We need a prealigner for 300 mm wafers (SEMI M1) in the clean front end of our process tools. The robot sets a wafer down up to 5 mm off centre. The unit finds the centre within 0.15 mm and the notch within 0.3 degrees, turns the notch where we ask, and is done in 7 s. It may touch only the wafer's back, mustn't charge it or shed dust on it, and mustn't let it slip, even if power or vacuum drops out mid-turn. We'll build about 300 a year, and parts plus assembly should stay under 2,500 euros.

It bolts onto a forked shelf: tines 150 mm apart, ending 160 behind the turning centre, with free space behind. There are four M5 holes, 153 x 184, the front pair 42 ahead of the centre, and a 4 mm dowel midway between them on each tine. The wafer's underside sits 20 above the shelf. You have 150 above the shelf, 30 below it, 350 in length, 250 across including its connectors but not our plugs, and 6 kg. The robot comes from the front, and shifts by up to 5 mm at pick-up to correct the offset. Its forked blade has an 80 mm gap, reaches at most 120 past the centre, and needs 8 mm free under the wafer and 12 over it.

The robot controller already has an amplifier for one small 100 V AC servo motor, plus 24 V. Its leads come from one side: a size 3A rectangular power plug, 15-pin and 9-pin D-subs (shell size E) and an M4 earth lug. Two 1/4 inch tubes bring vacuum (-50 to -80 kPa) and extraction. Service wants to open the unit with everything plugged in. We're a small tool builder with our own machine shop and clean assembly room, and the usual suppliers for sheet metal, mouldings, castings, extrusions, printing, grinding, heat treatment, coatings and circuit boards.

## Design

Heights (z) are from the unit's lowest face and x runs back from the turning axis. The shelf is at z 24, the wafer's underside at z 44. Sizes are in mm.

## What the wafer and robot ask

- **Field.** At 5 off centre the edge runs out to radius 155, and the bottom of a 1 mm notch comes in to 144.
- **Turning load.** The wafer's inertia is 0.5 x 0.128 kg x 0.15² = 0.00144 kg m². A ramp of 50 rad/s² asks 0.07 N m of the grip.
- **Time.** A scan at 60 rpm takes 1 s plus 0.13 s of ramp. The longest turn to the ordered direction is half a revolution, 0.63 s. That is about 1.8 s of motion out of 7.

## Decisions

1. **The motor stands behind the wafer, not under it.** Between the lowest permitted point and the wafer there are 50 mm. A 40 mm servo with encoder is 72 long without its shaft, so it can't stand under the chuck. A flat hollow torque motor would fit, but with its own encoder it costs far more than a 30 W servo and a belt, and the cost limit decides. The servo stands shaft down in a tower at x 211.6. The tower's wall starts at x 164, 9 beyond the worst wafer edge.

2. **One aluminium deck is the datum.** Spindle, motor, lamp and camera tower all fasten to it. At 10 thick it leaves 10 under the wafer for the blade. Its volume is about 0.47 litre, so steel would add 2.4 kg and break the mass limit. Behind x 163.5 it continues as a tongue 8 thick. Even with all 6 kg at x 210, the front shelf screws hold at most 59 N x 99 / 153 = 38 N.

3. **A toothed belt reduces 77:14.** Wafer and spindle are about 0.0015 kg m². Divided by 5.5² that is 5.0e-5 at the motor, 20 times the rotor's 2.5e-6; 30 times is allowed. A ratio of 4 would give 37 times. The belt is 3GT, 6 wide, with 20 N in each span. The amplifier's torque limit of 0.18 N m at the chuck adds only 0.18 / 0.0364 = 5 N of pull.

4. **A 60 mm vacuum chuck holds the wafer's back.** It stands in the blade's 80 gap with 10 on each side, of which the robot's correction takes up to 5. An edge grip would cover the edge that has to be measured. Two ring grooves and three radial ones cover about 920 mm², which hold 46 N at -50 kPa. With an assumed friction of 0.25 at about 20 mm mean radius that is 0.23 N m, above the torque limit of 0.18. Dissipative PEEK drains charge.

5. **Vacuum enters the spindle from the side.** A rotary union below the spindle would have under 10 mm of height. Instead, a sleeve with two PTFE lip seals sits between two 6803 bearings, whose centres are 15 apart. The seals run dry on a hardened, ground track of stainless 420. A wave washer preloads the bearings with 30 N, and the lower inner ring slides on a 16.985 seat to follow it. The chuck pulley is a cup round the bearing boss, which brings the belt level with the lower bearing.

6. **Losing power or vacuum leaves the wafer gripped.** The three-port valve is normally open to vacuum, and its coil is live only to vent. A check valve behind the vacuum fitting holds the grip if the supply fails. While the amplifier is live, the chuck stops from 120 rpm in 12.6 / 50 = 0.25 s.

7. **A camera reads the edge's shadow.** A bare line sensor would have to stay 12 above the wafer. Behind an f 12 condenser the lamp's 2.4 window spreads the light by 2.4 / 12, which blurs the edge by 2.4. So two lenses, f 50 and f 30, image the shadow at 0.6 onto a line CCD that sees 13.7 of the radius, from 143.1 to 156.9. The condenser images the lamp's window on a 4 mm stop between the lenses, so the field that is needed, up to 6.4 from the axis, is evenly bright. The lens barrel slides 2.5 each way to focus.

8. **Belt, spindle bearings and lip seals stay below the wafer.** A milled housing closes the belt room from beneath, and 5 l/min are drawn out of it through the lower air fitting.

9. **The tower's skin comes off past the cables.** Connectors sit on a panel that is screwed to a dowelled frame, and the air fittings screw into the frame itself. The cover is only top, back and two lugs, and it slides off backwards. The lugs are 4.9 thick, so that they lie on the housing's foot and still end flush with the panels, which 3 mm bent sheet can't offer. Milling it from a block would start with 8.7 x 16 x 16 cm, or 6 kg of aluminium. An investment casting gives 3 mm walls and local lugs without a seam.

## How 300 sets a year are made

- **Milled aluminium 6061, anodised:** deck, drive housing, sensor wall, frames, panels, hood, lower sensor plate, camera body, and the manifold, which stays bare. No tooling to pay off; inside corners carry cutter radii. Threads, fits and screw-head seats stay bare, so the screws earth each cover.
- **Turned aluminium:** spindle flange, pulleys, lens and lamp barrels, stop, lens ring.
- **Turned stainless:** spindle, seal sleeve, retainer, preload ring, locknut, earth stud.
- **Laser-cut stainless:** motor plate, with slots for belt tension.
- **Chuck:** turned and milled PEEK, then lapped.
- **Cover:** investment-cast A356, with seats and counterbores milled, then painted with those faces masked.
- **Smaller families:** tension block sawn from aluminium bar; windows cut from borosilicate glass; circuit boards and labels made outside.
- **Bought:** servo, belt, bearings, seals, lenses, valve, pressure sensor, fittings, connectors, fasteners.

## Assembly, cartridge first

1. Build the spindle cartridge: flange, lower bearing, seal sleeve, upper bearing, ring nut, then the spindle over a fitting cone.
2. Press the frame dowels into the deck. Fit the cartridge, lamp, frames, tension block and manifold.
3. Push on the chuck's vacuum tube while its barb is open from below. Then add preload ring, wave washer, pulley and locknut.
4. Fit the motor with its plate slid toward the chuck and lay the belt. Draw the plate back to 20 N in each span and lock it.
5. Close the drive housing. Fit the sensor plate, the wall with camera and control board, and the connector panel.
6. Fit the chuck, focus and calibrate. Close hood, blank panel and cover.

## Check against the brief

| Target | Verdict |
|---|---|
| 350 long, 250 across, 150 above and 30 below the shelf | met: 310, 224 over the latch at its widest swing, 136 and 24 |
| 6 kg | 5.4 kg estimated; to be weighed |
| Shelf holes, tine gap, wafer height | met: holes 153 x 184, wafer 44 - 24 = 20, and the housing is 142 wide in the 150 gap; open for the dowels: both deck holes are round 4.0 without play, so one must become a slot, the other a sliding fit |
| Blade: 8 under, 12 over | met: 10 over the deck, 14.7 under the hood; 5 left beside the chuck at full correction; the sensor plate starts at x 137, past the blade's 120 |
| 5 mm off centre | met: field 143.1 to 156.9 against 143.6 to 155.1 with SEMI M1's tolerances |
| 7 s | motion 1.8 s; whole cycle to be tested |
| 0.15 mm, 0.3 degrees | to be tested; belt play is estimated at 0.08 degrees |
| No slip | 0.23 against 0.18 N m at -50 kPa, 0.22 behind the check valve, which takes 2 kPa; braking adds 0.03 of seal drag, and 0.21 is too close on an assumed friction, so the limit must come down toward the ramp's 0.11; friction and holding time to be tested |
| Back contact only, no charge | back contact met; charge drains through the dissipative PEEK, but its way on through the greased bearings is to be tested |
| No dust | particle count to be tested |
| Plugs, tubes, earth | met: 3A, DE-15, DE-9, M4 and two 1/4 inch push-ins on one side; pin order and the amplifier's servo type to be asked of the buyer |
| Opens with cables connected | met for the cover; the belt is reached only from below: the housing must drop 20, with 6 left of the allowed 30, so the buyer must say if service has more room |
| 2,500 euros | not costed; to be priced before release; served by the small servo, the belt, and one cast piece among parts cut from stock |

Trade-offs I accept:

- The lip seals run dry, so they and the belt are checked yearly.
- PEEK creeps under its screws, so disc springs keep the clamp load.
- The condenser must be ordered to conic -0.75; a different asphere darkens the ends of the field.
- The pulley gaps must be checked against the belt maker's tooth drawing before release.
- There is no brake. With the motor's power gone, the chuck coasts to rest on seal drag, if the amplifier's dynamic brake is off. That one ignores the torque limit, so the buyer must confirm its setting.

design.py (build123d, millimetres) builds the pieces and their assembly, and ends with product, the parts list, where each made piece names the folder of its shop programs. Its other words: bodies: what moves as one, the first standing still; joins: how the copies of a body hold; joints: a tree, each at 0 in the pose drawn; after: joints that move first; holds_by: the pair that keeps a setting, or hand, or load; stops: copies that meet at the end of a range; couples: gears, screws, belts and cables; order: each copy with the way it comes from, and how far; show: about six seconds of the product at work; stands: false if it is held, hung or bolted down; mounted: what a wall, door or bench holds; along: threaded on before the wire is fixed; in_place: wound, tied or threaded where it sits; yearly: how many are made in a year; spec: the ratings, loads, sizes and flows of such a product; drives: what moves each axis; tools: tool points with their payload; harnesses: wires and cables with their ends, holds and runs, cut to length. Part 1 of 3:

FILE: design.py
"""300 mm wafer prealigner: a belt-driven vacuum chuck and a line camera over the wafer's edge."""

import math

from build123d import *


# The chuck axis is x = y = 0. Names that end in _z are heights over the underside.

# Screws and holes, by thread size
pitch = {3: 0.5, 4: 0.7, 5: 0.8}
clear_d = {3: 3.4, 4: 4.5, 5: 5.5}
head_d = {3: 5.5, 4: 7, 5: 8.5}
cbore_d = {3: 6.5, 4: 8, 5: 9.5}
cbore_h = {3: 3.5, 4: 4.5}
key_af = {3: 2.5, 4: 3, 5: 4}
washer_t = {3: 0.5, 4: 0.8}
drill_point = 118
run_out = 3  # pitches drilled past a blind thread
slip = 0.03  # play of a pilot in its seat; a dowel's free hole is reamed this much over
press = 0.02  # a dowel's tight hole is reamed this much under
edge = 0.3  # broken edges
edge_r = 0.5  # rounded edges that a hand meets
short_thread, long_thread = 5.5, 7.5  # blind M3
port_thread, port_depth = 5.5, 7  # a blind M5 port's tap and drill: the thread is full past the stud's tip, so its gasket closes

# Drive housing
housing_nose, housing_w, housing_h, housing_r = -43, 142, 24, 40
foot_w, foot_r, step_r = 150, 5, 3.5
room_nose, room_end, room_w, room_nose_r, room_end_r, floor_t = -39, 245, 102, 45, 12, 3
nut_relief_d, nut_relief_h = 30, 1
housing_thread = 10.5

# Deck
deck_nose, deck_end, deck_w, deck_t = -55, 163.5, 200, 10
deck_z = housing_h + deck_t
deck_cbore_h = 7  # sinks the heads well under the robot's blade
tongue_end, tongue_w, tongue_t = 251.5, 149, 8
tongue_z = housing_h + tongue_t
mount_xs, mount_ys = (-42, 111), (-92, 92)
mount_holes = [(x, y) for x in mount_xs for y in mount_ys]
mount_dowels = [(sum(mount_xs) / 2, y) for y in mount_ys]
jig_holes = [(125, -89), (125, 89), (133, 41)]  # M3, left free for a teaching jig
flank_y = 63
deck_screws = [(x, side * y) for x, y in ((-36.5, 38), (45, flank_y), (126, flank_y)) for side in (-1, 1)]
tongue_screws = [(195, y) for y in (-58, 58)]
housing_dowels = [(0, y) for y in (-flank_y, flank_y)]
dowel_d = 4
dowel_l, dowel_depth = 12, 7
small_dowel_d, small_dowel_l, small_dowel_depth, small_dowel_proud = 3, 8, 6, 3.5
spindle_hole_d, motor_hole_d = 73, 30
lamp_lead_x, lamp_lead_d = 175, 10
tube_y, tube_slot_x, tube_slot_l, tube_slot_w = 45, 187, 34, 8
tube_way_rs, tube_way_w, tube_way_h = (36, 60), 12, 2  # the chuck tube leaves its barb straight
clip_xs, clip_reach, clip_t = (72, 140), 8, 1
extract_at = (238, -34)
tie_places, tie_reach, tie_h, tie_foot_t = [(lamp_lead_x, 35), (lamp_lead_x, -42)], 7, 4, 1.5

# Tower
tower_w, tower_h, tower_end, wall_t = 160, 160, 255, 4
wall_gap = 0.5  # from the deck's step; the dowelled frames place the wall
wall_x = deck_end + wall_gap
tower_x = wall_x + wall_t
cover_t, cover_r, cover_inside_r, lug_h = 3, 2, 4, 34.5
lug_play = 0.2  # of both lugs together on the housing's foot
lug_t = (tower_w - foot_w - lug_play) / 2
lug_stock, lug_seat_l, lug_seat_h = 0.8, 83.8, 35  # the lugs' seats are milled on the casting
panel_x, panel_z, panel_w, panel_h, panel_t, panel_corner, panel_r = 210, 36, 81, 119.5, 3, 3, 3
cover_screws = [(panel_x + x, z) for x in (-36, 36) for z in (5, 20)]
frame_t, frame_top_z, frame_r, frame_rebate, frame_chamfer = 12, 156.5, 5.5, 4, 5
frame_windows = [((178, 60), (248, 143)), ((183, 37.5), (237, 150))]  # corners in x and z
port_post_x = 231  # the front frame is solid from here on
frame_foot_xs, frame_foot_y, frame_thread = (179, 243), 69.5, 10
frame_dowel_xs, frame_dowel_y = (192, 222), 69
post_y = 72
wall_screw_zs, wall_head_d, wall_head_sunk = (70, 135), 6.7, 0.2
wall_csk_d = wall_head_d + 2 * wall_head_sunk
ccd_plug_x, ccd_plug_y = 5.5, 34  # its mouth looks through the wall's slot
wall_slot_at, wall_slot_l, wall_slot_w = (ccd_plug_y, 138), 28, 10

# Panels: across from their middle, and up from their lower edge
panel_screws = [(x, y) for x in (-35, 35) for y in (16, 114)]
panel_csk_d = 6
dsub_ys = {"X2": 79.5, "X3": 99.5}
dsub_posts, dsub_land = 25, 1.2  # IEC 60807 shell size E, 4-40 UNC posts
dsub_loaded = {"X2": (1, 2, 3, 5, 6, 7, 8, 9, 10, 11, 12), "X3": (1, 6)}  # the other cavities stay empty
dsub_shell, dsub_cut, dsub_slant = (17.7, 9.2), (20.5, 11.8), 80
dsub_pocket, cup_l, post_hole_d, cut_r = (35, 37), 8.5, 3.1, 2
post_d, post_pitch, post_af, post_h, post_l = 2.85, 0.635, 4.75, 4.8, 5.5
power_y, power_screws, power_cut = 37.5, 30, 22  # size 3A bulkhead housing
gasket_t, power_flange_t, power_body, power_h = 1, 3, 24.5, 24
insert_w, insert_h, insert_floor, insert_back = 21, 30, 16.5, -6
power_pins, spare_cavities = [(-6, -3.7), (0, -3.7), (6, 3.7), (0, 7)], [(6, -3.7), (-6, 3.7)]
signal_contact, power_contact = (1, -cup_l, 5), (2.5, insert_back, 29.5)  # diameter, tail and tip
latch_h, latch_w, latch_t, latch_pin_d, latch_boss_d, latch_swing = 18, 32, 1, 4.5, 7, 75
bridge_from, bridge_to, bridge_r, bridge_curl, latch_bend_r = 10, 13, 8, 65, 2.5
port_x, port_ys = 32, (50, 70)
notch_h = 39  # the panel comes off past the fittings and their tubes
notch_l, notch_r = 17, 3
pipe_d, pipe_pitch, pipe_core_d = 9.73, 0.907, 8.8  # ISO 7-1 Rp1/8
pipe_stud_l, pipe_thread, pipe_depth = 5.5, 7, 8.5  # the taper stud is wrench-tight 1.5 before the thread ends
fitting_af, fitting_d, fitting_hex_zs, fitting_h, fitting_bore = 11.1, 10.4, (3, 8), 13, 6.4  # for 1/4 inch tube
button_d, button_zs = 10.5, (14, 17)
button_neck_d, button_lip_d, button_lip_zs, tube_stop_z, fitting_way_d = 8, 9, (10, 11), 3.5, 4.5
stud_xs, stud_y, stud_nut_af, stud_nut_h = (-15, 0), 7.5, 7, 3.2
stud_nuts = [(0, 0, 30), (1, 0, 30), (1, stud_nut_h, 0)]  # stud, lift and turn; the last nut clamps the host's earth lead
earth_outer_l, earth_lead = 16, 0.5
earth_inner_l, earth_collar_d, earth_collar_t, ring_lug_t = 11, 8, 2, 0.8
knurl_d, knurl_l, earth_relief_d, earth_relief_w = clear_d[4] + 0.1, 2.6, 3.1, 1.1
serrated_ds, serrated_t, serrations = (4.3, 8), 0.5, 11  # DIN 6798 A
earth_lugs = [earth_collar_t + k * (ring_lug_t + serrated_t + stud_nut_h) for k in range(2)]  # the supply's and the motor's, each under its own washer and nut
label_t = 0.1  # a label's size is its width, height and corner radius
mark_size, mark_x, mark_ys = (7, 6, 0.2), -27, (37, 80, 101)
vacuum_label_size, vacuum_label_at = (19, 10, 0.2), (12.5, 67)
type_label_size, part_label_size, type_label_z = (50, 25, 1), (51, 25.5, 0.2), 17.5

# Spindle flange and bearings
flange_d, flange_t, flange_pcd, flange_screws = 91, 5, 81, 6
bearing_bore, bearing_d, bearing_w = 17, 26, 5  # 6803 in an H7 seat; the upper one sits on h5
slide_d = bearing_bore - 0.015  # +-0.004 below that seat: the lower inner ring has 0.003 to 0.019 of play, and follows its spring
boss_d, boss_z, lip_d, lip_t = 46, 11, 24, 1.5
sleeve_h, sleeve_bore, sleeve_port_d = 10, 18.5, 1.8
seal_d, seal_w, seal_press, seal_seat_h, seal_mouth_d = 22, 3, 0.1, 3.5, 23  # the two lips drag 0.03 N m in all
lower_bearing_z = boss_z + lip_t
sleeve_z = lower_bearing_z + bearing_w
upper_bearing_z = sleeve_z + sleeve_h
retainer_z = upper_bearing_z + bearing_w
slide_end_z = upper_bearing_z - 0.5
feed_z = sleeve_z + sleeve_h / 2
feed_angle, feed_flat, feed_flat_h, feed_d = 30, 22, 17, 2
undercut_d, undercut_w, undercut_ramp = 26.8, 2.3, 0.85  # the feed hole ends in it, clear of the O-ring that passes; ramps of 25 degrees
sleeve_ring, sleeve_groove_d, sleeve_groove_w, ring_offset = (24, 1), 24.4, 1.5, 3
channel_w, channel_d = 2, 23
retainer_d, retainer_pitch, retainer_h, retainer_t, retainer_cup_d = 40, 0.5, 3.5, 2, 29
retainer_pcd, retainer_hole_d = 34.5, 2.5  # for a pin spanner
retainer_travel = 0.5  # left under the retainer; two bearings may be 0.24 narrow
crown_d, crown_relief_d, crown_relief_w = 45, 40.3, 1.1  # the flange's threaded collar, under the chuck's skirt
crown_z = retainer_z + retainer_h
crown_thread = retainer_h + retainer_travel - crown_relief_w

# Chuck
chuck_d, chuck_z, chuck_h, chuck_land_d, chuck_bevel = 60, 35, 9, 56, 1
wafer_z = chuck_z + chuck_h
groove_ds, groove_w, groove_h, groove_edge = (33, 47), 3, 1, 0.3
chuck_pcd, chuck_screw_angle, chuck_cbore_d, vacuum_d, well_d = 20, 60, 6.2, 3, 4
chuck_relief_d, chuck_relief_h = 48, 2
chuck_web = 2  # clamped on the spindle's face
chuck_washer, chuck_spring, chuck_spring_free = (3.2, 6, 0.5), (3.2, 6, 0.3), 0.45  # ISO 7092 and a disc spring: bore, outside and thickness

# Spindle
spigot_d, spigot_h, shoulder_d, vacuum_depth = 28, 4, 19.5, 18.5
web_z = chuck_z + spigot_h + chuck_web
spigot_play = 0.1  # so that the lapped chuck is never strained
neck_d, neck_w = 16, 1.5  # room for the tap under the spigot
cove_r, cove_h = 4, 0.3  # keeps the cross hole's edges off the seal that passes them
chuck_ring, chuck_groove_ds, chuck_groove_h = (6, 1.5), (5.5, 9.5), 1.15
preload_bore, preload_d, preload_t = 17.1, 20, 1
wave_ds, wave_strip, wave_turns, waves = (17.3, 21), 0.2, 3, 3  # nested turns: 680 MPa as fitted, 900 pressed flat
wave_free, wave_t = 1.4, 0.8  # the wave washer's height, free and as fitted
hub_top_z = lower_bearing_z - preload_t - wave_t
hub_bore, hub_h, hub_d = 12, 4, 22
hub_z = hub_top_z - hub_h
nut_af, nut_h, nut_pitch = 18, 3, 0.75
spindle_z = hub_z - nut_h
spindle_thread = nut_h + 0.5
pin_d, pin_l, pin_proud, pin_z = 2, 6, 1.5, 9
keyway_to = hub_bore / 2 + pin_proud + edge

# Belt drive, 3GT profile
belt_pitch, belt_l, belt_w, belt_z = 3, 564, 6, 10
belt_back, cord_offset, tooth_h = 1.25, 0.38, 1.14
tooth_tip_r, tooth_flank_r, tooth_flank_offset = 0.85, 1.52, 0.61  # each flank's centre lies on the land, past the tooth's middle
gap_h, gap_flank, tip_r = 1.16, 15, 0.3  # the pulleys' gaps: depth, opening of each flank in degrees, and the tips' radius
chuck_gap_r, motor_gap_r = 0.9, 0.97  # each clears what a tooth sweeps as it rolls in, which is more on the small pulley
chuck_teeth, motor_teeth, face_w = 77, 14, 7  # with a wafer on, the load's inertia is 20 times the rotor's
teeth_z = belt_z - (face_w - belt_w) / 2
chuck_angle = 180 - 33 * 360 / chuck_teeth  # the chuck stands with a gap of its pulley toward the nose
chuck_pulley_d, motor_pulley_d = (n * belt_pitch / math.pi - 2 * cord_offset for n in (chuck_teeth, motor_teeth))
rim_flange_d, cup_d, web_t = 75.5, 62, 3
motor_hub_d, motor_hub_h, collar_bore, collar_land_d, collar_t, collar_press = 16, 9, 7, 13, 3, 0.04
shaft_seat_h, set_screw_l, set_screw_z = 13.5, 5, teeth_z + face_w + motor_hub_h / 2
spans_l = belt_l - belt_pitch * (chuck_teeth + motor_teeth) / 2
motor_x = round((spans_l + math.sqrt(spans_l**2 - 2 * (chuck_pulley_d - motor_pulley_d) ** 2)) / 4, 1)

# Servo motor, 40 mm frame, and its plate
motor_w, motor_l, encoder_d, encoder_l, motor_flange_t = 40, 48, 37, 24, 4.5
pilot_d, pilot_h, motor_pcd, shaft_d, shaft_l, shaft_flat = 30, 2.5, 46, 6, 25, 2.5
outlet_size = (14, 12, 11)
outlets = {"Micro-Fit 2x2": (40, (7.1, 7.1, 6.2)), "DF11 2x3": (62, (8.2, 5.2, 4.7))}  # height and socket of power and encoder
plate_l, plate_w, plate_t, plate_r, plate_bore = 46, 62, 6, 4, pilot_d + 0.3
belt_slack, belt_take_up = 5, 2  # the plate's travel each way; the belt passes the motor pulley's flange at 4.4
plate_travel = belt_slack + belt_take_up
plate_slots = [(x, y) for x in (-13.5, 13.5) for y in (-25, 25)]
block_x, block_l, block_t, block_screw_y = 242, 24, 8, 8  # the tension block
lock_washer = (4.1, 7.6, 0.9)  # DIN 127 B, M4: bore, outside and thickness; a closed ring as tightened
motor_z = tongue_z + plate_t

# Lower sensor plate and lamp
optic_x = 150
sill_x, sill_end, sill_w, sill_h, sill_r, sill_edge_r = 137, 163.5, 156, 7.5, 10, 2
sill_screw_y, sill_jig_holes, eye_d = 72, [(x, 32) for x in (-6, 6)], 8
field_l, field_w = 15, 2  # a slit across the eye, under the CCD's line: edge and notch stay in view at 5 off centre
window_d, window_t, window_z, bond = 18, 1, 39.5, 0.1
sill_room_d, sill_room_h = 20.5, 5.3  # over the lamp barrel
lamp_d, lamp_bore, lamp_flange_d, lamp_flange_t, lamp_h = 20, 17, 32, 5, 20
lamp_screws, lamp_screw_angle, lamp_thread = 26, 30, 6.5
lamp_z = housing_h - lamp_flange_t
led_z = lamp_z + 1.9  # the window of the PLCC-2 LED, 2.4 across
condenser_d, condenser_t, condenser_f, condenser_index, condenser_conic = 18, 9, 12, 1.52, -0.75
board_t, board_hole_d, board_r = 1.6, 3.2, 2
lamp_board_xs, lamp_board_w = (-17, 31), 22

# Hood and camera
hood_x, hood_z, hood_h, hood_r, hood_screw_z = 131, 59.5, 100, 2, 110
hood_l = wall_x - hood_x
hood_pits = [(-31, 156, 2.5), (-25, 150.5, 1.5)]  # y, z and diameter of the small holes in its front
hood_pit_h = 2
hood_t, hood_room_w, hood_room_r, hood_cbore_h, hood_eye_d = 4, 132, 8, 13, 13
camera_z, camera_h, camera_w, camera_front = 91.5, 41, 42, -13
camera_screws = [(y, z) for y in (-15, 15) for z in (8, 32)]
camera_dowels = [(y, 20) for y in (-15, 15)]
ccd_pocket, ccd_screw_y = (21, 22, 5), 16
ccd_board_w, ccd_board_ys, ccd_travel = 24, (-21, 47), 1.5
barrel_d, barrel_bore, barrel_z, barrel_h, focus_screw_z, focus_screw_l = 16, 11, 85.5, 32, 109.5, 5
waist_d, waist_h = 15, 8  # gives 2.5 of travel each way, and keeps the focus screw's mark out of the bore
lens_d, lens_t, lens_z, lens_clear_d, lens_crowns = 12.5, 4, 92.5, 10.5, (0.2, 0.5)
objective_f, relay_f = 50, 30  # imaged at 0.6, the CCD sees 13.7 of the slit; unlike lenses, so that sliding the pair moves the focus
stop_t, stop_web, stop_d = 3, 0.8, 4  # the condenser gathers the beam into it
lens_ring_d, lens_ring_h, lens_ring_pitch, lens_ring_slot = 13.5, 3, 0.5, (1.5, 0.8)
thread_relief_d, thread_relief_w = 13.7, 1.5
lens_thread = lens_z - barrel_z - thread_relief_w / 3
lens_seat = lens_z + 2 * lens_t + stop_t - barrel_z

# The condenser images the LED's window on the stop, so that the whole slit is bright
stop_z = lens_z + lens_t + stop_t / 2
glass_path = condenser_t / condenser_index
throw = stop_z - led_z - condenser_t + glass_path
condenser_z = round(led_z + (throw - math.sqrt(throw**2 - 4 * throw * condenser_f)) / 2 - glass_path, 1)

# Control board, on the tower side of the wall
control_size, control_z, spacer_h, spacer_af = (116, 70), 100, 8, 5.5
control_holes = [(y, z) for y in (-53, 53) for z in (-30, 30)]
control_plugs = {  # JST sockets, no two alike
    "host": ("J1", "XH 8", (-35, 27)),
    "ccd": ("J2", "PH 8", (ccd_plug_y, 26)),
    "lamp": ("J3", "PH 2", (32, -28)),
    "valve": ("J4", "XH 2", (47, -10)),
    "sensor": ("J5", "PH 3", (47, 7)),
}
plug_nets = {  # from pin 1 on
    "host": ["+24V_IN", "GND", "DATA+", "DATA-", "SYNC+", "SYNC-", "GND", "FG"],
    "ccd": ["+5V", "GND", "CLK", "GND", "ICG", "SH", "GND", "VIDEO"],
    "lamp": ["+5V", "LAMP"],
    "valve": ["+24V", "VALVE"],
    "sensor": ["+24V", "PRESSURE", "GND"],
}

# Manifold, from the valve's middle port
valve_x, manifold_xs, manifold_w, manifold_h = 242, (-28, 8), 26, 20
gallery_h, gallery_d, valve_port_d, valve_ports, valve_screws = 10, 2.5, 1.6, 3.8, 9.7  # 15 mm valve interface
manifold_screws, pressure_x, valve_thread = [(-24, -9), (-24, 9)], -16, 4.8
valve_body, valve_coil, pressure_h = (15, 18, 16), (15, 21, 18), 28
tube_d, barb_af, barb_hex_h, barb_l, stud_l = 4, 7, 3.5, 5, 3.5
check_af, check_l = 8, 14

ON = (Align.CENTER, Align.CENTER, Align.MIN)
UNDER = (Align.CENTER, Align.CENTER, Align.MAX)


# Features that many pieces share. Holes go down from the current locations.

def facing(origin, normal):
    """A location whose z points along normal; on an upright face its y points up."""
    across = (1, 0, 0) if normal[2] else (-normal[1], normal[0], 0)
    return Plane(origin, x_dir=across, z_dir=normal).location


def circle_of(pcd, count, start=0):
    turns = [math.radians(start + k * 360 / count) for k in range(count)]
    return [(pcd / 2 * math.cos(t), pcd / 2 * math.sin(t)) for t in turns]


def on_top(points, z):
    return [Pos(x, y, z) for x, y in points]


def underneath(points, z):
    return [facing((x, y, z), (0, 0, -1)) for x, y in points]


def bored(d, depth):
    Cylinder(d / 2, depth, align=UNDER, mode=Mode.SUBTRACT)


def drilled(d, depth):
    bored(d, depth)
    point = Solid.make_cone(d / 2, 0, d / 2 / math.tan(math.radians(drill_point / 2)), Plane((0, 0, -depth), z_dir=(0, 0, -1)))
    add(point, mode=Mode.SUBTRACT)


def tapped(size, depth):
    drilled(size - pitch[size], depth + run_out * pitch[size])
    bored(size, depth)


def vacuum_port():
    drilled(5 - pitch[5], port_depth)
    bored(5, port_thread)


def counterbored(size, through, depth=None):
    bored(clear_d[size], through)
    bored(cbore_d[size], depth or cbore_h[size])


def countersunk(size, through, rim_d):
    bored(clear_d[size], through)
    Cone(clear_d[size] / 2, rim_d / 2, (rim_d - clear_d[size]) / 2, align=UNDER, mode=Mode.SUBTRACT)


def span(x0, x1, width, mode=Mode.ADD):
    """A rectangle from x0 to x1, even about the x axis."""
    with Locations(((x0 + x1) / 2, 0)):
        Rectangle(x1 - x0, width, mode=mode)


def corners(sketch, x, y=None):
    """The sketch's corners at x, on both sides at y if that is given."""
    return [v for v in sketch.vertices() if abs(v.X - x) < 1e-3 and (y is None or abs(abs(v.Y) - y) < 1e-3)]


def turned(*profile, mode=Mode.ADD):
    """Revolves a closed profile of (diameter, z) about z."""
    with BuildSketch(Plane.XZ) as section:
        with BuildLine():
            Polyline([(d / 2, z) for d, z in profile], close=True)
        make_face()
    revolve(section.sketch.faces(), Axis.Z, mode=mode)


def ring(inner, outer, z0, z1, mode=Mode.ADD):
    turned((inner, z0), (outer, z0), (outer, z1), (inner, z1), mode=mode)


def hexagon(af, z0, z1, mode=Mode.ADD):
    with BuildSketch(Plane.XY.offset(z0)) as section:
        RegularPolygon(af / 2, 6, major_radius=False)
    extrude(section.sketch, z1 - z0, mode=mode)


def chamfered_hexagon(af, z0, z1):
    """The first feature of a nut or fitting."""
    over = af * 1.2
    drop = (over - af) / 2 * math.tan(math.radians(30))
    hexagon(af, z0, z1)
    turned((0, z0), (af - 0.1, z0), (over, z0 + drop), (over, z1 - drop), (af - 0.1, z1), (0, z1), mode=Mode.INTERSECT)


def gap_side(d, root_r, off=0):
    """One side of the tooth gap on +x, moved off the metal by off: where the root meets the flank, the flank the tip's radius, and that the rim."""
    flank, root, tips = math.radians(gap_flank), d / 2 - gap_h + root_r, d / 2 - tip_r
    across = Vector(-math.sin(flank), math.cos(flank))
    angle = flank + math.asin((root_r + tip_r - root * math.sin(flank)) / tips)
    outward = Vector(math.cos(angle), math.sin(angle))
    return Vector(root, 0) + across * (root_r - off), outward * tips - across * (tip_r + off), outward * (d / 2 + off)


def tooth_gaps(d, teeth, root_r, z0):
    root, flank, rim = gap_side(d, root_r)
    with BuildSketch(mode=Mode.PRIVATE) as gap:
        with BuildLine():
            RadiusArc((d / 2 - gap_h, 0), root, root_r)
            Line(root, flank)
            RadiusArc(flank, rim, -tip_r)
            Polyline(rim, (d / 2 + 1, rim.Y), (d / 2 + 1, 0))
            mirror(about=Plane.XZ)
        make_face()
    with BuildSketch(mode=Mode.PRIVATE) as toothed:
        Circle(d / 2)
        with PolarLocations(0, teeth):
            add(gap.sketch, mode=Mode.SUBTRACT)
    with BuildSketch(Plane.XY.offset(z0)) as gaps:
        Circle(d / 2 + 1)
        add(toothed.sketch, mode=Mode.SUBTRACT)
    extrude(gaps.sketch, face_w, mode=Mode.SUBTRACT)


flange_holes = circle_of(flange_pcd, flange_screws)
retainer_holes = circle_of(retainer_pcd, 2)
chuck_holes = circle_of(chuck_pcd, 3, chuck_screw_angle)
motor_holes = circle_of(motor_pcd, 4, 45)
lamp_holes = circle_of(lamp_screws, 2, lamp_screw_angle)
valve_holes = circle_of(valve_screws, 2)
sill_holes = [(0, -sill_screw_y), (0, sill_screw_y)]
ccd_holes = [(0, -ccd_screw_y), (0, ccd_screw_y)]
wall_holes = [(y, z) for y in (-post_y, post_y) for z in wall_screw_zs]
hood_holes = [(y, hood_screw_z) for y in (-post_y, post_y)]
frame_feet = [(x, side * frame_foot_y) for side in (-1, 1) for x in frame_foot_xs]
frame_dowels = [(x, side * frame_dowel_y) for side in (-1, 1) for x in frame_dowel_xs]
block_holes = [(0, -block_screw_y), (0, block_screw_y)]
clip_holes = [(x, tube_y - clip_reach) for x in clip_xs]
tie_holes = [(x + tie_reach, y) for x, y in tie_places]
deck_lamp_holes = [(optic_x + x, y) for x, y in lamp_holes]
deck_sill_holes = [(optic_x + x, y) for x, y in sill_holes]
deck_plate_holes = [(motor_x + x + (belt_take_up - belt_slack) / 2, y) for x, y in plate_slots]
deck_block_holes = [(block_x + x, y) for x, y in block_holes]
deck_manifold_holes = [(valve_x + x, tube_y + y) for x, y in manifold_screws]
post_holes = [(side * dsub_posts / 2, y) for y in dsub_ys.values() for side in (-1, 1)]
power_holes = [(0, power_y + side * power_screws / 2) for side in (-1, 1)]
port_holes = [(panel_x + port_x - tower_x, panel_z + y - tongue_z) for y in port_ys]
stud_holes = [(x, stud_y) for x in stud_xs]


# Base

def make_deck():
    """Origin: the chuck axis, on the underside."""
    with BuildPart() as deck:
        with BuildSketch() as plan:
            span(deck_nose, deck_end, deck_w)
            span(deck_end, tower_x, tower_w)
            span(tower_x, tongue_end, tongue_w)
            fillet(corners(plan, tongue_end), foot_r)
            fillet(corners(plan, deck_end, tower_w / 2), step_r)
            fillet(corners(plan, deck_nose) + corners(plan, deck_end, deck_w / 2) + corners(plan, tower_x, tower_w / 2), edge_r)
            with Locations([(tower_x + step_r, side * tongue_w / 2) for side in (-1, 1)]):
                Circle(step_r, mode=Mode.SUBTRACT)  # reliefs for the cover's lugs
        extrude(amount=deck_t)
        with BuildSketch(Plane.XY.offset(tongue_t)):
            span(deck_end, tongue_end, deck_w)
        extrude(amount=deck_t, mode=Mode.SUBTRACT)
        with Locations((0, 0, deck_t)):
            bored(flange_d, flange_t)
            bored(spindle_hole_d, deck_t)
        with Locations(on_top(mount_holes + deck_screws + tongue_screws, deck_t)):
            counterbored(5, deck_t, deck_cbore_h)
        with Locations(mount_dowels):
            Hole(dowel_d / 2)
        with Locations(housing_dowels):
            Hole((dowel_d + slip) / 2)
        with Locations(flange_holes + jig_holes + deck_sill_holes + deck_manifold_holes + deck_block_holes + tie_holes):
            Hole(3 / 2)
        with Locations(deck_plate_holes):
            Hole(4 / 2)
        with Locations(extract_at):
            Hole(5 / 2)
        for x, d in ((optic_x, lamp_d), (lamp_lead_x, lamp_lead_d), (motor_x, motor_hole_d)):
            with Locations((x, 0)):
                Hole(d / 2)
        with BuildSketch():
            with Locations((tube_slot_x, tube_y)):
                SlotOverall(tube_slot_l, tube_slot_w)
        extrude(amount=deck_t, mode=Mode.SUBTRACT)
        with Locations(underneath(frame_feet, 0)):
            counterbored(4, deck_t)
        with Locations(underneath(clip_holes, 0)):
            tapped(3, short_thread)
        with Locations(underneath(deck_lamp_holes, 0)):
            tapped(3, lamp_thread)
        with Locations(on_top(frame_dowels, tongue_t)):
            drilled(small_dowel_d - press, small_dowel_depth)
        with BuildSketch():
            with PolarLocations(sum(tube_way_rs) / 2, 1, feed_angle):
                SlotCenterToCenter(tube_way_rs[1] - tube_way_rs[0], tube_way_w)
        extrude(amount=tube_way_h, mode=Mode.SUBTRACT)
    return deck.part


def make_drive_housing():
    """Origin: the chuck axis, on the underside."""
    with BuildPart() as housing:
        with BuildSketch() as plan:
            span(housing_nose, tower_x, housing_w)
            span(tower_x, tongue_end, foot_w)
            fillet(corners(plan, housing_nose), housing_r)
            fillet(corners(plan, tongue_end), foot_r)
            fillet(corners(plan, tower_x, housing_w / 2), step_r)
        extrude(amount=housing_h)
        with BuildSketch(Plane.XY.offset(floor_t)) as room:
            span(room_nose, room_end, room_w)
            fillet(corners(room, room_nose), room_nose_r)
            fillet(corners(room, room_end), room_end_r)
        extrude(amount=housing_h, mode=Mode.SUBTRACT)
        with Locations((0, 0, floor_t)):
            bored(nut_relief_d, nut_relief_h)
        with Locations(on_top(deck_screws + tongue_screws, housing_h)):
            tapped(5, housing_thread)
        with Locations(on_top(housing_dowels, housing_h)):
            drilled(dowel_d - press, dowel_depth)
        with Locations([facing((x, side * foot_w / 2, z), (0, side, 0)) for side in (-1, 1) for x, z in cover_screws]):
            tapped(3, long_thread)
    return housing.part


# Spindle

def make_spindle_flange():
    """Origin: the axis, on the boss's lower face."""
    top, crown, floor, outside = deck_z - boss_z, crown_z - boss_z, retainer_z - retainer_travel - boss_z, flange_d - slip
    with BuildPart() as flange:
        turned((lip_d, 0), (boss_d - 2 * edge, 0), (boss_d, edge), (boss_d, top - flange_t), (outside - 2 * edge, top - flange_t),
               (outside, top - flange_t + edge), (outside, top - edge), (outside - 2 * edge, top), (crown_d, top), (crown_d, crown - edge),
               (crown_d - 2 * edge, crown), (retainer_d, crown), (retainer_d, floor),
               (bearing_d + 2 * edge, floor), (bearing_d, floor - 2 * edge), (bearing_d, lip_t), (lip_d, lip_t))
        ring(0, crown_relief_d, floor, floor + crown_relief_w, Mode.SUBTRACT)
        low, high = (feed_z - boss_z + way * undercut_w / 2 for way in (-1, 1))
        turned((bearing_d, low - undercut_ramp), (undercut_d, low), (undercut_d, high), (bearing_d, high + undercut_ramp), mode=Mode.SUBTRACT)
        with Locations(on_top(flange_holes, top)):
            counterbored(3, flange_t)
        with Locations(Rot(0, 0, feed_angle) * Pos(feed_flat, 0)):
            Box(boss_d / 2 - feed_flat, boss_d, feed_flat_h, align=(Align.MIN, Align.CENTER, Align.MIN), mode=Mode.SUBTRACT)
        with Locations(Rot(0, 0, feed_angle) * facing((feed_flat, 0, feed_z - boss_z), (1, 0, 0))):
            vacuum_port()
            bored(feed_d, feed_flat)
    return flange.part


def make_bearing_retainer():
    """A ring nut, tightened to 3 N m: it clamps both outer rings and the sleeve on the flange's lip, whatever their widths."""
    with BuildPart() as retainer:
        turned((lip_d, 0), (retainer_d - 2 * edge, 0), (retainer_d, edge), (retainer_d, retainer_h), (retainer_cup_d, retainer_h),
               (retainer_cup_d, retainer_t), (lip_d, retainer_t))
        with Locations(retainer_holes):
            Hole(retainer_hole_d / 2)
    return retainer.part


def make_seal_sleeve():
    """Leads the vacuum into the turning spindle between two lip seals, which the outer air presses on their shoulders."""
    middle, outside = sleeve_h / 2, bearing_d - slip
    end = [(sleeve_bore, seal_seat_h), (seal_d, seal_seat_h), (seal_d, seal_seat_h - seal_w), (seal_mouth_d, 0), (outside - edge, 0), (outside, edge)]
    with BuildPart() as sleeve:
        turned(*end, *((d, sleeve_h - z) for d, z in reversed(end)))
        for z in (middle - ring_offset, middle + ring_offset):
            ring(sleeve_groove_d, bearing_d, z - sleeve_groove_w / 2, z + sleeve_groove_w / 2, Mode.SUBTRACT)
        ring(channel_d, bearing_d, middle - channel_w / 2, middle + channel_w / 2, Mode.SUBTRACT)
        with Locations(facing((bearing_d / 2, 0, middle), (1, 0, 0))):
            bored(sleeve_port_d, bearing_d)
    return sleeve.part


def make_spindle():
    """Its seal track and sliding seat are hardened to 50 HRC and plunge-ground to Ra 0.2. Origin: the axis, at the threaded end."""
    hub, shoulder, head = hub_top_z - spindle_z, retainer_z - spindle_z, chuck_z - spindle_z
    top, spigot, seat = head + spigot_h, spigot_d - spigot_play, slide_end_z - spindle_z
    with BuildPart() as spindle:
        turned((0, 0), (hub_bore - 1, 0), (hub_bore, 0.5), (hub_bore, hub), (bearing_bore - 2 * edge, hub), (slide_d, hub + 2 * edge), (slide_d, seat), (bearing_bore, seat),
               (bearing_bore, shoulder), (shoulder_d, shoulder), (shoulder_d, head), (spigot, head), (spigot, top - edge), (spigot - 2 * edge, top), (0, top))
        ring(neck_d, spigot_d, head - neck_w, head, Mode.SUBTRACT)
        ring(*chuck_groove_ds, top - chuck_groove_h, top, Mode.SUBTRACT)
        with Locations((0, 0, feed_z - spindle_z)):
            Torus(bearing_bore / 2 - cove_h + cove_r, cove_r, mode=Mode.SUBTRACT)
        with Locations((0, 0, top)):
            drilled(vacuum_d, vacuum_depth)
        with Locations(on_top(chuck_holes, top)):
            bored(3, spigot_h)
        with Locations(facing((bearing_bore / 2, 0, feed_z - spindle_z), (1, 0, 0))):
            bored(feed_d, bearing_bore)
        with Locations(facing((hub_bore / 2, 0, pin_z - spindle_z), (1, 0, 0))):
            bored(pin_d - press, hub_bore)
    return spindle.part


def make_preload_ring():
    with BuildPart() as spacer:
        ring(preload_bore, preload_d, 0, preload_t)
    return spacer.part


def make_locknut():
    """Clamps the pulley to the spindle's shoulder; the wave washer alone sets the preload."""
    with BuildPart() as nut:
        chamfered_hexagon(nut_af, 0, nut_h)
        Hole(hub_bore / 2)
    return nut.part


def make_chuck():
    """Its top takes the back of a SEMI M1 300 mm wafer. Origin: the axis, on the underside."""
    # Three screws at 0.15 N m flatten their disc springs and press it on the spindle with 750 N, against the O-ring's 40.
    # That is 13 MPa under each washer; if the plastic settles by 0.04, the springs still give 330 N
    with BuildPart() as chuck:
        turned((chuck_relief_d, 0), (chuck_d - chuck_bevel, 0), (chuck_d, chuck_bevel / 2), (chuck_d, chuck_h - chuck_bevel), (chuck_land_d, chuck_h),
               (vacuum_d, chuck_h), (vacuum_d, spigot_h), (spigot_d, spigot_h), (spigot_d, chuck_relief_h), (chuck_relief_d, chuck_relief_h))
        with BuildSketch(Plane.XY.offset(chuck_h)):
            for d in reversed(groove_ds):
                Circle((d + groove_w) / 2)
                Circle((d - groove_w) / 2, mode=Mode.SUBTRACT)
            with PolarLocations(groove_ds[-1] / 4, 3):
                Rectangle(groove_ds[-1] / 2, groove_w)
            Circle(well_d / 2)
        extrude(amount=-groove_h, mode=Mode.SUBTRACT)
        chamfer(chuck.edges().group_by(Axis.Z)[-1].sort_by(SortBy.LENGTH)[:-1], groove_edge)
        with Locations(on_top(chuck_holes, chuck_h)):  # outside the vacuum: a lapped land seals round each hole
            CounterBoreHole(clear_d[3] / 2, chuck_cbore_d / 2, wafer_z - web_z)
    return chuck.part


# Drive

def make_chuck_pulley():
    """A cup round the flange's boss, so that the belt pulls level with the lower bearing. Origin: the axis, on the underside."""
    rim = teeth_z - hub_z
    with BuildPart() as pulley:
        turned((hub_bore + slip, 0), (rim_flange_d, 0), (rim_flange_d, rim), (chuck_pulley_d, rim), (chuck_pulley_d, rim + face_w), (cup_d, rim + face_w),
               (cup_d, web_t), (hub_d, web_t), (hub_d, hub_h), (hub_bore + slip, hub_h))
        tooth_gaps(chuck_pulley_d, chuck_teeth, chuck_gap_r, rim)
        with BuildSketch():
            span(0, keyway_to, pin_d + slip)
        extrude(amount=hub_h, mode=Mode.SUBTRACT)
    return pulley.part


def make_motor_pulley():
    """Origin: the axis, at the lower end of the teeth."""
    top, neck = face_w + motor_hub_h, collar_bore + collar_press
    with BuildPart() as pulley:
        turned((0, -collar_t), (neck - edge, -collar_t), (neck, edge - collar_t), (neck, 0), (motor_pulley_d, 0), (motor_pulley_d, face_w),
               (motor_hub_d, face_w), (motor_hub_d, top - edge), (motor_hub_d - 2 * edge, top), (0, top))
        with Locations((0, 0, top)):
            drilled(shaft_d, shaft_seat_h)
        tooth_gaps(motor_pulley_d, motor_teeth, motor_gap_r, 0)
        with Locations([Rot(0, 0, a) * facing((motor_hub_d / 2, 0, set_screw_z - teeth_z), (1, 0, 0)) for a in (0, 90)]):
            bored(3, motor_hub_d / 2)
    return pulley.part


def make_pulley_flange():
    with BuildPart() as collar:
        turned((collar_bore, 0), (motor_hub_d, 0), (motor_hub_d, collar_t - edge), (collar_land_d, collar_t), (collar_bore, collar_t))
    return collar.part


def make_motor_plate():
    """The tension screw draws it along its slots until a span of the belt sounds 87 Hz, which is 20 N; then its four screws lock it."""
    with BuildPart() as plate:
        with BuildSketch():
            RectangleRounded(plate_l, plate_w, plate_r)
            Circle(plate_bore / 2, mode=Mode.SUBTRACT)
            with Locations(plate_slots):
                SlotCenterToCenter(plate_travel, clear_d[4], mode=Mode.SUBTRACT)
        extrude(amount=plate_t)
        with Locations(motor_holes):
            Hole(4 / 2)
        with Locations(facing((plate_l / 2, 0, plate_t / 2), (1, 0, 0))):
            bored(3, plate_l / 2)
    return plate.part


def make_tension_block():
    """The tension screw's head bears on it. Origin: the middle of the underside."""
    with BuildPart() as block:
        Box(block_t, block_l, block_t, align=ON)
        with Locations(block_holes):
            Hole(clear_d[3] / 2)
        with Locations(facing((block_t / 2, 0, plate_t / 2), (1, 0, 0))):
            bored(clear_d[3], block_t)
    return block.part


# Tower

def on_wall(points, z0=0):
    return [(y, z0 + z - tongue_z) for y, z in points]


def make_sensor_wall():
    """Origin: the middle of the lower edge, on the hood's side; z points into the tower."""
    with BuildPart() as wall:
        with BuildSketch():
            Rectangle(tower_w, tower_h - tongue_z, align=(Align.CENTER, Align.MIN))
            with Locations(on_wall([wall_slot_at])):
                SlotOverall(wall_slot_l, wall_slot_w, mode=Mode.SUBTRACT)
        extrude(amount=wall_t)
        with Locations(underneath(on_wall(wall_holes), 0)):
            countersunk(3, wall_t, wall_csk_d)
        with Locations(on_wall(hood_holes) + on_wall(camera_screws, camera_z)):
            Hole(clear_d[3] / 2)
        with Locations(on_wall(camera_dowels, camera_z)):
            Hole((small_dowel_d + slip) / 2)
        with Locations(on_wall(control_holes, control_z)):
            Hole(3 / 2)
    return wall.part


def end_frame(window_end):
    """Origin: the foot of the edge on the wall, on the face under the panel."""
    length, height = tongue_end - tower_x, frame_top_z - tongue_z
    face_y = tower_w / 2 - panel_t
    with BuildPart() as frame:
        with BuildSketch(Plane.XZ) as outline:
            Rectangle(length, height, align=Align.MIN)
            fillet(corners(outline, length, height), frame_r)
            chamfer(corners(outline, length, 0), frame_chamfer)
        extrude(amount=-frame_t)
        with BuildSketch(Plane.XZ):
            for (x0, z0), (x1, z1) in frame_windows:
                with Locations((x0 - tower_x, z0 - tongue_z)):
                    RectangleRounded(min(x1, window_end) - x0, z1 - z0, frame_r, align=Align.MIN)
        extrude(amount=-frame_t, mode=Mode.SUBTRACT)
        Box(length, frame_rebate, frame_rebate, align=Align.MIN, mode=Mode.SUBTRACT)
        with Locations([facing((panel_x + x - tower_x, 0, panel_z + y - tongue_z), (0, -1, 0)) for x, y in panel_screws]):
            bored(3, frame_t)
        with Locations([facing((0, face_y - post_y, z - tongue_z), (-1, 0, 0)) for z in (*wall_screw_zs, hood_screw_z)]):
            bored(3, frame_t)
        with Locations(underneath([(x - tower_x, face_y - frame_foot_y) for x in frame_foot_xs], 0)):
            tapped(4, frame_thread)
        with Locations(underneath([(x - tower_x, face_y - frame_dowel_y) for x in frame_dowel_xs], 0)):
            bored(small_dowel_d + slip, small_dowel_l)
    return frame.part


def make_front_frame():
    """Its wide post leads both air lines in: Rp1/8 outside, M5 inside."""
    with BuildPart() as frame:
        add(end_frame(port_post_x))
        with Locations([facing((x, 0, z), (0, -1, 0)) for x, z in port_holes]):
            bored(pipe_core_d, pipe_depth)
            bored(pipe_d, pipe_thread)
            bored(5, frame_t)
    return frame.part


def make_rear_frame():
    with BuildPart() as frame:
        mirror(end_frame(tongue_end), Plane.XZ)
    return frame.part


def make_blank_panel():
    """Origin: the middle of the lower edge, on the outer face; z points out."""
    with BuildPart() as panel:
        with BuildSketch() as outline:
            Rectangle(panel_w, panel_h, align=(Align.CENTER, Align.MIN))
            chamfer(outline.vertices(), panel_corner)
            fillet(outline.vertices(), panel_r)
        extrude(amount=-panel_t)
        with Locations(panel_screws):
            countersunk(3, panel_t, panel_csk_d)
    return panel.part


def d_shape(width, height, radius):
    """The outline of a D-sub shell, wide side up; width is taken over the rounded corners."""
    lost = radius / math.tan(math.radians(dsub_slant / 2)) - radius
    with BuildSketch(mode=Mode.PRIVATE) as outline:
        Trapezoid(width + 2 * lost, height, dsub_slant, rotation=180)
        fillet(outline.vertices(), radius)
    return outline.sketch


def make_connector_panel():
    with BuildPart() as panel:
        add(make_blank_panel())
        with BuildSketch(Plane.XY.offset(-dsub_land)):
            with Locations((0, sum(dsub_ys.values()) / 2)):
                RectangleRounded(*dsub_pocket, step_r)
        extrude(amount=-panel_t, mode=Mode.SUBTRACT)
        with BuildSketch():
            with Locations([(0, y) for y in dsub_ys.values()]):
                add(d_shape(*dsub_cut, cut_r))
            with Locations((0, power_y)):
                RectangleRounded(power_cut, power_cut, cut_r)
            with Locations((panel_w / 2, sum(port_ys) / 2)):
                RectangleRounded(2 * notch_l, notch_h, notch_r)
            for holes, d in ((post_holes, post_hole_d), (power_holes, 3), (stud_holes, clear_d[4])):
                with Locations(holes):
                    Circle(d / 2)
        extrude(amount=-panel_t, mode=Mode.SUBTRACT)
    return panel.part


def make_earth_stud():
    """Its straight knurl cuts into the panel's bare hole: that earths the case and keeps the stud from turning, whatever is done to the outer nuts.

    Origin: the collar's face on the panel; z points into the tower.
    """
    inner = earth_collar_t + earth_inner_l
    with BuildPart() as stud:
        turned((0, -knurl_l), (4, -knurl_l), (knurl_d, earth_lead - knurl_l), (knurl_d, 0), (earth_collar_d, 0), (earth_collar_d, earth_collar_t),
               (4, earth_collar_t), (4, inner - earth_lead), (4 - 2 * earth_lead, inner), (0, inner))
        shank(4, earth_outer_l)
        for z in (-knurl_l - earth_relief_w, earth_collar_t):
            ring(earth_relief_d, earth_collar_d, z, z + earth_relief_w, Mode.SUBTRACT)
    return stud.part


def cover_shell():
    """Top, back and two lugs, without a seam: an investment casting."""
    length = tower_end - tower_x
    with BuildPart() as cover:
        Box(length, tower_w, tower_h, align=(Align.MIN, Align.CENTER, Align.MIN))
        fillet([e for e in cover.edges() if e.center().X > 0 and e.center().Z > 0], cover_r)
        with BuildSketch(Plane.XZ) as window:
            with Locations((0, lug_h)):
                Rectangle(length - cover_t, tower_h - cover_t - lug_h, align=Align.MIN)
            fillet(corners(window, length - cover_t), cover_inside_r)
        extrude(amount=tower_w, both=True, mode=Mode.SUBTRACT)
        rims = cover.edges().group_by(Axis.X)[0] + cover.edges().group_by(Axis.Z)[0]
        window_rims = [e for e in cover.edges(Select.NEW) if abs(e.center().Y) > tower_w / 2 - edge_r]
        fillet(rims + window_rims, edge_r)
        with BuildSketch() as room:
            span(0, length - cover_t, foot_w + lug_play - 2 * lug_stock)
            fillet(corners(room, length - cover_t), cover_inside_r)
        extrude(amount=tower_h / 2, mode=Mode.SUBTRACT)
    return cover.part


def make_cover():
    """It slides on toward the wall, with every cable plugged in. Origin: the middle of the open side, on the floor."""
    with BuildPart() as cover:
        add(cover_shell())
        with BuildSketch() as seats:
            span(0, lug_seat_l, foot_w + lug_play)
            fillet(corners(seats, lug_seat_l), foot_r)
        extrude(amount=lug_seat_h, mode=Mode.SUBTRACT)
        with Locations([facing((x - tower_x, side * tower_w / 2, z), (0, side, 0)) for side in (-1, 1) for x, z in cover_screws]):
            counterbored(3, lug_t + 1)
    return cover.part


def label(width, height, radius):
    with BuildPart() as film:
        with BuildSketch():
            RectangleRounded(width, height, radius)
        extrude(amount=label_t)
    return film.part


def make_type_label():
    return label(*type_label_size)


def make_part_label():
    return label(*part_label_size)


def make_vacuum_label():
    return label(*vacuum_label_size)


def make_connector_label():
    return label(*mark_size)


# Edge sensor

def make_lower_sensor_plate():
    """Origin: the optical axis, on the underside."""
    front, back, glass = sill_x - optic_x, sill_end - optic_x, window_z - deck_z
    with BuildPart() as plate:
        with BuildSketch() as plan:
            span(front, back, sill_w)
            fillet(corners(plan, front), sill_r)
        extrude(amount=sill_h)
        fillet([e for e in plate.edges().group_by(Axis.Z)[-1] if e.center().X < back - 1], sill_edge_r)
        Hole(eye_d / 2)
        with BuildSketch():
            SlotOverall(field_l, field_w)
        extrude(amount=sill_h, mode=Mode.SUBTRACT)
        with Locations(underneath([(0, 0)], 0)):
            bored(sill_room_d, sill_room_h)
            bored(window_d + bond, glass + window_t)
        with Locations(on_top(sill_holes, sill_h)):
            counterbored(3, sill_h)
        with Locations(sill_jig_holes):
            Hole(3 / 2)
    return plate.part


def make_window():
    with BuildPart() as glass:
        Cylinder(window_d / 2, window_t, align=ON)
    return glass.part


def make_lamp_barrel():
    seat, outside = condenser_z - lamp_z, lamp_d - slip
    with BuildPart() as barrel:
        turned((lamp_bore, 0), (lamp_flange_d, 0), (lamp_flange_d, lamp_flange_t), (outside, lamp_flange_t), (outside, lamp_h - edge), (outside - 2 * edge, lamp_h),
               (condenser_d + bond, lamp_h), (condenser_d + bond, seat), (lamp_bore, seat))
        with Locations(on_top(lamp_holes, lamp_flange_t)):
            bored(clear_d[3], lamp_flange_t)
    return barrel.part


def make_hood():
    """Origin: the middle of the lower edge on the wall."""
    with BuildPart() as hood:
        Box(hood_l, tower_w, hood_h, align=(Align.MAX, Align.CENTER, Align.MIN))
        fillet([e for e in hood.edges() if e.center().X < -1], hood_r)
        with BuildSketch(Plane.YZ):
            with Locations((0, hood_h / 2)):
                RectangleRounded(hood_room_w, hood_h - 2 * hood_t, hood_room_r)
        extrude(amount=hood_t - hood_l, mode=Mode.SUBTRACT)
        with Locations([facing((-hood_l, y, z - hood_z), (-1, 0, 0)) for y, z in hood_holes]):
            counterbored(3, hood_l, hood_cbore_h)
        for y, z, d in hood_pits:
            with Locations(facing((-hood_l, y, z - hood_z), (-1, 0, 0))):
                drilled(d, hood_pit_h)
        with Locations(underneath([(optic_x - wall_x, 0)], 0)):
            bored(hood_eye_d, hood_t)
            bored(window_d + bond, window_t)
    return hood.part

def make_camera_body():
    """Origin: the optical axis, on the underside."""
    back = wall_x - optic_x
    with BuildPart() as body:
        with BuildSketch():
            span(camera_front, back, camera_w)
        extrude(amount=camera_h)
        Hole(barrel_d / 2)
        with BuildSketch(Plane.XY.offset(camera_h)):
            RectangleRounded(*ccd_pocket[:2], step_r)
        extrude(amount=-ccd_pocket[2], mode=Mode.SUBTRACT)
        with Locations(on_top(ccd_holes, camera_h) + [facing((back, y, z), (1, 0, 0)) for y, z in camera_screws]):
            tapped(3, long_thread)
        with Locations([facing((back, y, z), (1, 0, 0)) for y, z in camera_dowels]):
            drilled(small_dowel_d - press, small_dowel_depth)
        with Locations(facing((camera_front, 0, focus_screw_z - camera_z), (-1, 0, 0))):
            bored(3, -camera_front)
    return body.part


def make_lens_barrel():
    """Slides in the camera body to focus. Origin: the axis, at the threaded mouth."""
    outside, waist = barrel_d - slip, focus_screw_z - barrel_z
    with BuildPart() as barrel:
        turned((lens_ring_d, 0), (outside - 2 * edge, 0), (outside, edge), (outside, barrel_h - edge), (outside - 2 * edge, barrel_h), (barrel_bore, barrel_h),
               (barrel_bore, lens_seat), (lens_d + slip, lens_seat), (lens_d + slip, lens_thread), (lens_ring_d, lens_thread))
        ring(0, thread_relief_d, lens_thread, lens_thread + thread_relief_w, Mode.SUBTRACT)
        ring(waist_d, barrel_d, waist - waist_h / 2, waist + waist_h / 2, Mode.SUBTRACT)
    return barrel.part


def make_aperture_stop():
    """Its rim spaces the two lenses."""
    with BuildPart() as stop:
        ring(lens_clear_d, lens_d - slip, 0, stop_t)
        ring(stop_d, lens_clear_d, (stop_t - stop_web) / 2, (stop_t + stop_web) / 2)
    return stop.part


def make_lens_ring():
    with BuildPart() as lens_ring:
        ring(lens_clear_d, lens_ring_d, 0, lens_ring_h)
        Box(barrel_d, *lens_ring_slot, align=ON, mode=Mode.SUBTRACT)
    return lens_ring.part


def make_lamp_board():
    """Origin: under the LED."""
    with BuildPart() as board:
        with BuildSketch() as outline:
            span(*lamp_board_xs, lamp_board_w)
            fillet(outline.vertices(), board_r)
            with Locations(lamp_holes):
                Circle(board_hole_d / 2, mode=Mode.SUBTRACT)
        extrude(amount=board_t)
    return board.part


def make_ccd_board():
    """The CCD hangs under it at the origin, its line along x; the slots shift it across the wafer's edge."""
    with BuildPart() as board:
        with BuildSketch():
            with Locations((0, sum(ccd_board_ys) / 2)):
                RectangleRounded(ccd_board_w, ccd_board_ys[1] - ccd_board_ys[0], board_r)
            with Locations(ccd_holes):
                SlotCenterToCenter(ccd_travel, board_hole_d, mode=Mode.SUBTRACT)
        extrude(amount=board_t)
    return board.part


def make_control_board():
    with BuildPart() as board:
        with BuildSketch():
            RectangleRounded(*control_size, board_r)
            with Locations(control_holes):
                Circle(board_hole_d / 2, mode=Mode.SUBTRACT)
        extrude(amount=board_t)
    return board.part


# Vacuum

manifold_ports = {
    "chuck": facing((manifold_xs[0], 0, gallery_h), (-1, 0, 0)),
    "supply": facing((0, -manifold_w / 2, gallery_h), (0, -1, 0)),
    "vent": facing((0, manifold_w / 2, gallery_h), (0, 1, 0)),
    "sensor": Pos(pressure_x, 0, manifold_h),
}
side_gallery_l = manifold_w / 2 - valve_ports + 0.5
gallery_ls = {"chuck": 0.5 - manifold_xs[0], "supply": side_gallery_l, "vent": side_gallery_l, "sensor": manifold_h - gallery_h}


def make_manifold():
    """Origin: under the valve's middle port."""
    with BuildPart() as manifold:
        with BuildSketch():
            span(*manifold_xs, manifold_w)
        extrude(amount=manifold_h)
        for name, port in manifold_ports.items():
            with Locations(port):
                vacuum_port()
                drilled(feed_d if name == "sensor" else gallery_d, gallery_ls[name])
        with Locations([(0, k * valve_ports, manifold_h) for k in (-1, 0, 1)]):
            drilled(valve_port_d, manifold_h - gallery_h)
        with Locations(on_top(valve_holes, manifold_h)):
            tapped(3, valve_thread)
        with Locations(manifold_screws):
            Hole(clear_d[3] / 2)
    return manifold.part


# Bought: fasteners

def shank(d, length):
    turned((0, 0), (d, 0), (d, 0.12 * d - length), (0.76 * d, -length), (0, -length))


def cross_recess(size, top):
    for angle in (0, 90):
        with BuildSketch(Plane.XZ.rotated((0, 0, angle))) as wing:
            Polygon((-0.15 * size, top - 0.55 * size), (0.15 * size, top - 0.55 * size), (0.55 * size, top), (-0.55 * size, top), align=None)
        extrude(wing.sketch, 0.12 * size, both=True, mode=Mode.SUBTRACT)


def make_cap_screw(size, length):
    with BuildPart() as screw:
        turned((0, 0), (head_d[size], 0), (head_d[size], 0.9 * size), (0.9 * head_d[size], size), (0, size))
        shank(size, length)
        hexagon(key_af[size], 0.45 * size, size, Mode.SUBTRACT)
    return screw.part


def make_button_screw(length):
    with BuildPart() as screw:
        turned((0, 0), (5.7, 0), (5.7, 0.25), (5.2, 0.65), (2.6, 1.65), (0, 1.65))
        shank(3, length)
        hexagon(2, 0.65, 1.65, Mode.SUBTRACT)
    return screw.part


def make_pan_screw(size, length):
    d, h = {3: (5.6, 2.4), 4: (8, 3.1)}[size]
    with BuildPart() as screw:
        Cylinder(d / 2, h, align=ON)
        fillet(screw.edges().sort_by(Axis.Z)[-1], 0.55 * h)
        shank(size, length)
        cross_recess(size, h)
    return screw.part


def make_countersunk_screw(length, rim_d, cross=False):
    with BuildPart() as screw:
        turned((0, 0), (rim_d, 0), (3, (3 - rim_d) / 2), (0, (3 - rim_d) / 2))
        shank(3, length)
        if cross:
            cross_recess(3, 0)
        else:
            hexagon(2, -1.3, 0, Mode.SUBTRACT)
    return screw.part


def make_set_screw(length):
    with BuildPart() as screw:
        shank(3, length)
        hexagon(1.5, -1.6, 0, Mode.SUBTRACT)
    return screw.part


def make_earth_nut():
    with BuildPart() as nut:
        chamfered_hexagon(stud_nut_af, 0, stud_nut_h)
        Hole(4 / 2)
    return nut.part


def make_washer(bore, outside, thickness):
    with BuildPart() as washer:
        ring(bore, outside, 0, thickness)
    return washer.part


def make_earth_washer():
    """As tightened: its teeth bite into the cable lug under it."""
    bore, outside = serrated_ds
    with BuildPart() as washer:
        with BuildSketch():
            Circle(outside / 2)
            Circle(bore / 2, mode=Mode.SUBTRACT)
            with PolarLocations(outside / 2, serrations):
                Rectangle((outside - bore) / 2, serrated_t, mode=Mode.SUBTRACT)
        extrude(amount=serrated_t)
    return washer.part


def make_dowel(d, length):
    with BuildPart() as dowel:
        Cylinder(d / 2, length, align=ON)
        chamfer(dowel.edges().filter_by(GeomType.CIRCLE), d / 10)
    return dowel.part


def make_hex_post(af, height, thread_d, stud, socket):
    with BuildPart() as post:
        chamfered_hexagon(af, 0, height)
        shank(thread_d, stud)
        with Locations((0, 0, height)):
            bored(thread_d, socket)
    return post.part


def make_tube_clip():
    """Origin: under its screw; the tube runs along x."""
    loop = (clip_reach, tube_d / 2 + clip_t)
    with BuildPart() as clip:
        with BuildSketch(Plane.YZ):
            with Locations((-4, 0)):
                Rectangle(clip_reach + 4, 2 * clip_t, align=Align.MIN)
            with Locations(loop):
                Circle(tube_d / 2 + clip_t)
                Circle(tube_d / 2, mode=Mode.SUBTRACT)
        extrude(amount=4, both=True)
        Hole(clear_d[3] / 2)
    return clip.part


def make_tie_mount():
    """Origin: under its screw; the wires cross the saddle along y."""
    with BuildPart() as mount:
        with BuildSketch():
            span(-tie_reach, 3.5, 7)
        extrude(amount=tie_foot_t)
        with Locations((-tie_reach, 0)):
            Box(4, 7, tie_h, align=ON)
        with Locations((-tie_reach, 0, tie_foot_t)):
            Box(4, 3.2, 1.3, align=ON, mode=Mode.SUBTRACT)
        Hole(clear_d[3] / 2)
    return mount.part


# Bought: spindle and drive

def make_bearing_inner():
    with BuildPart() as inner:
        ring(bearing_bore, 19.9, 0, bearing_w)
    return inner.part


def make_bearing_outer():
    """With its balls and seals."""
    with BuildPart() as outer:
        ring(23.1, bearing_d, 0, bearing_w)
        ring(20.1, 23.1, edge, bearing_w - edge)
    return outer.part


def make_wave_washer():
    """As fitted: its troughs lie on the pulley's hub, and its crests press the preload ring."""
    # Its nested turns are one solid
    stack, steps = wave_turns * wave_strip, 8
    rise = (wave_t - stack) / 2
    with BuildPart() as washer:
        with BuildLine(mode=Mode.PRIVATE) as rims:
            for d in wave_ds:
                Spline([(x, y, rise * (1 - math.cos(math.tau * k / steps))) for k, (x, y) in enumerate(circle_of(d, waves * steps))], periodic=True)
        add(Solid.extrude(Face.make_surface_from_curves(*rims.edges()), (0, 0, stack)))
    return washer.part
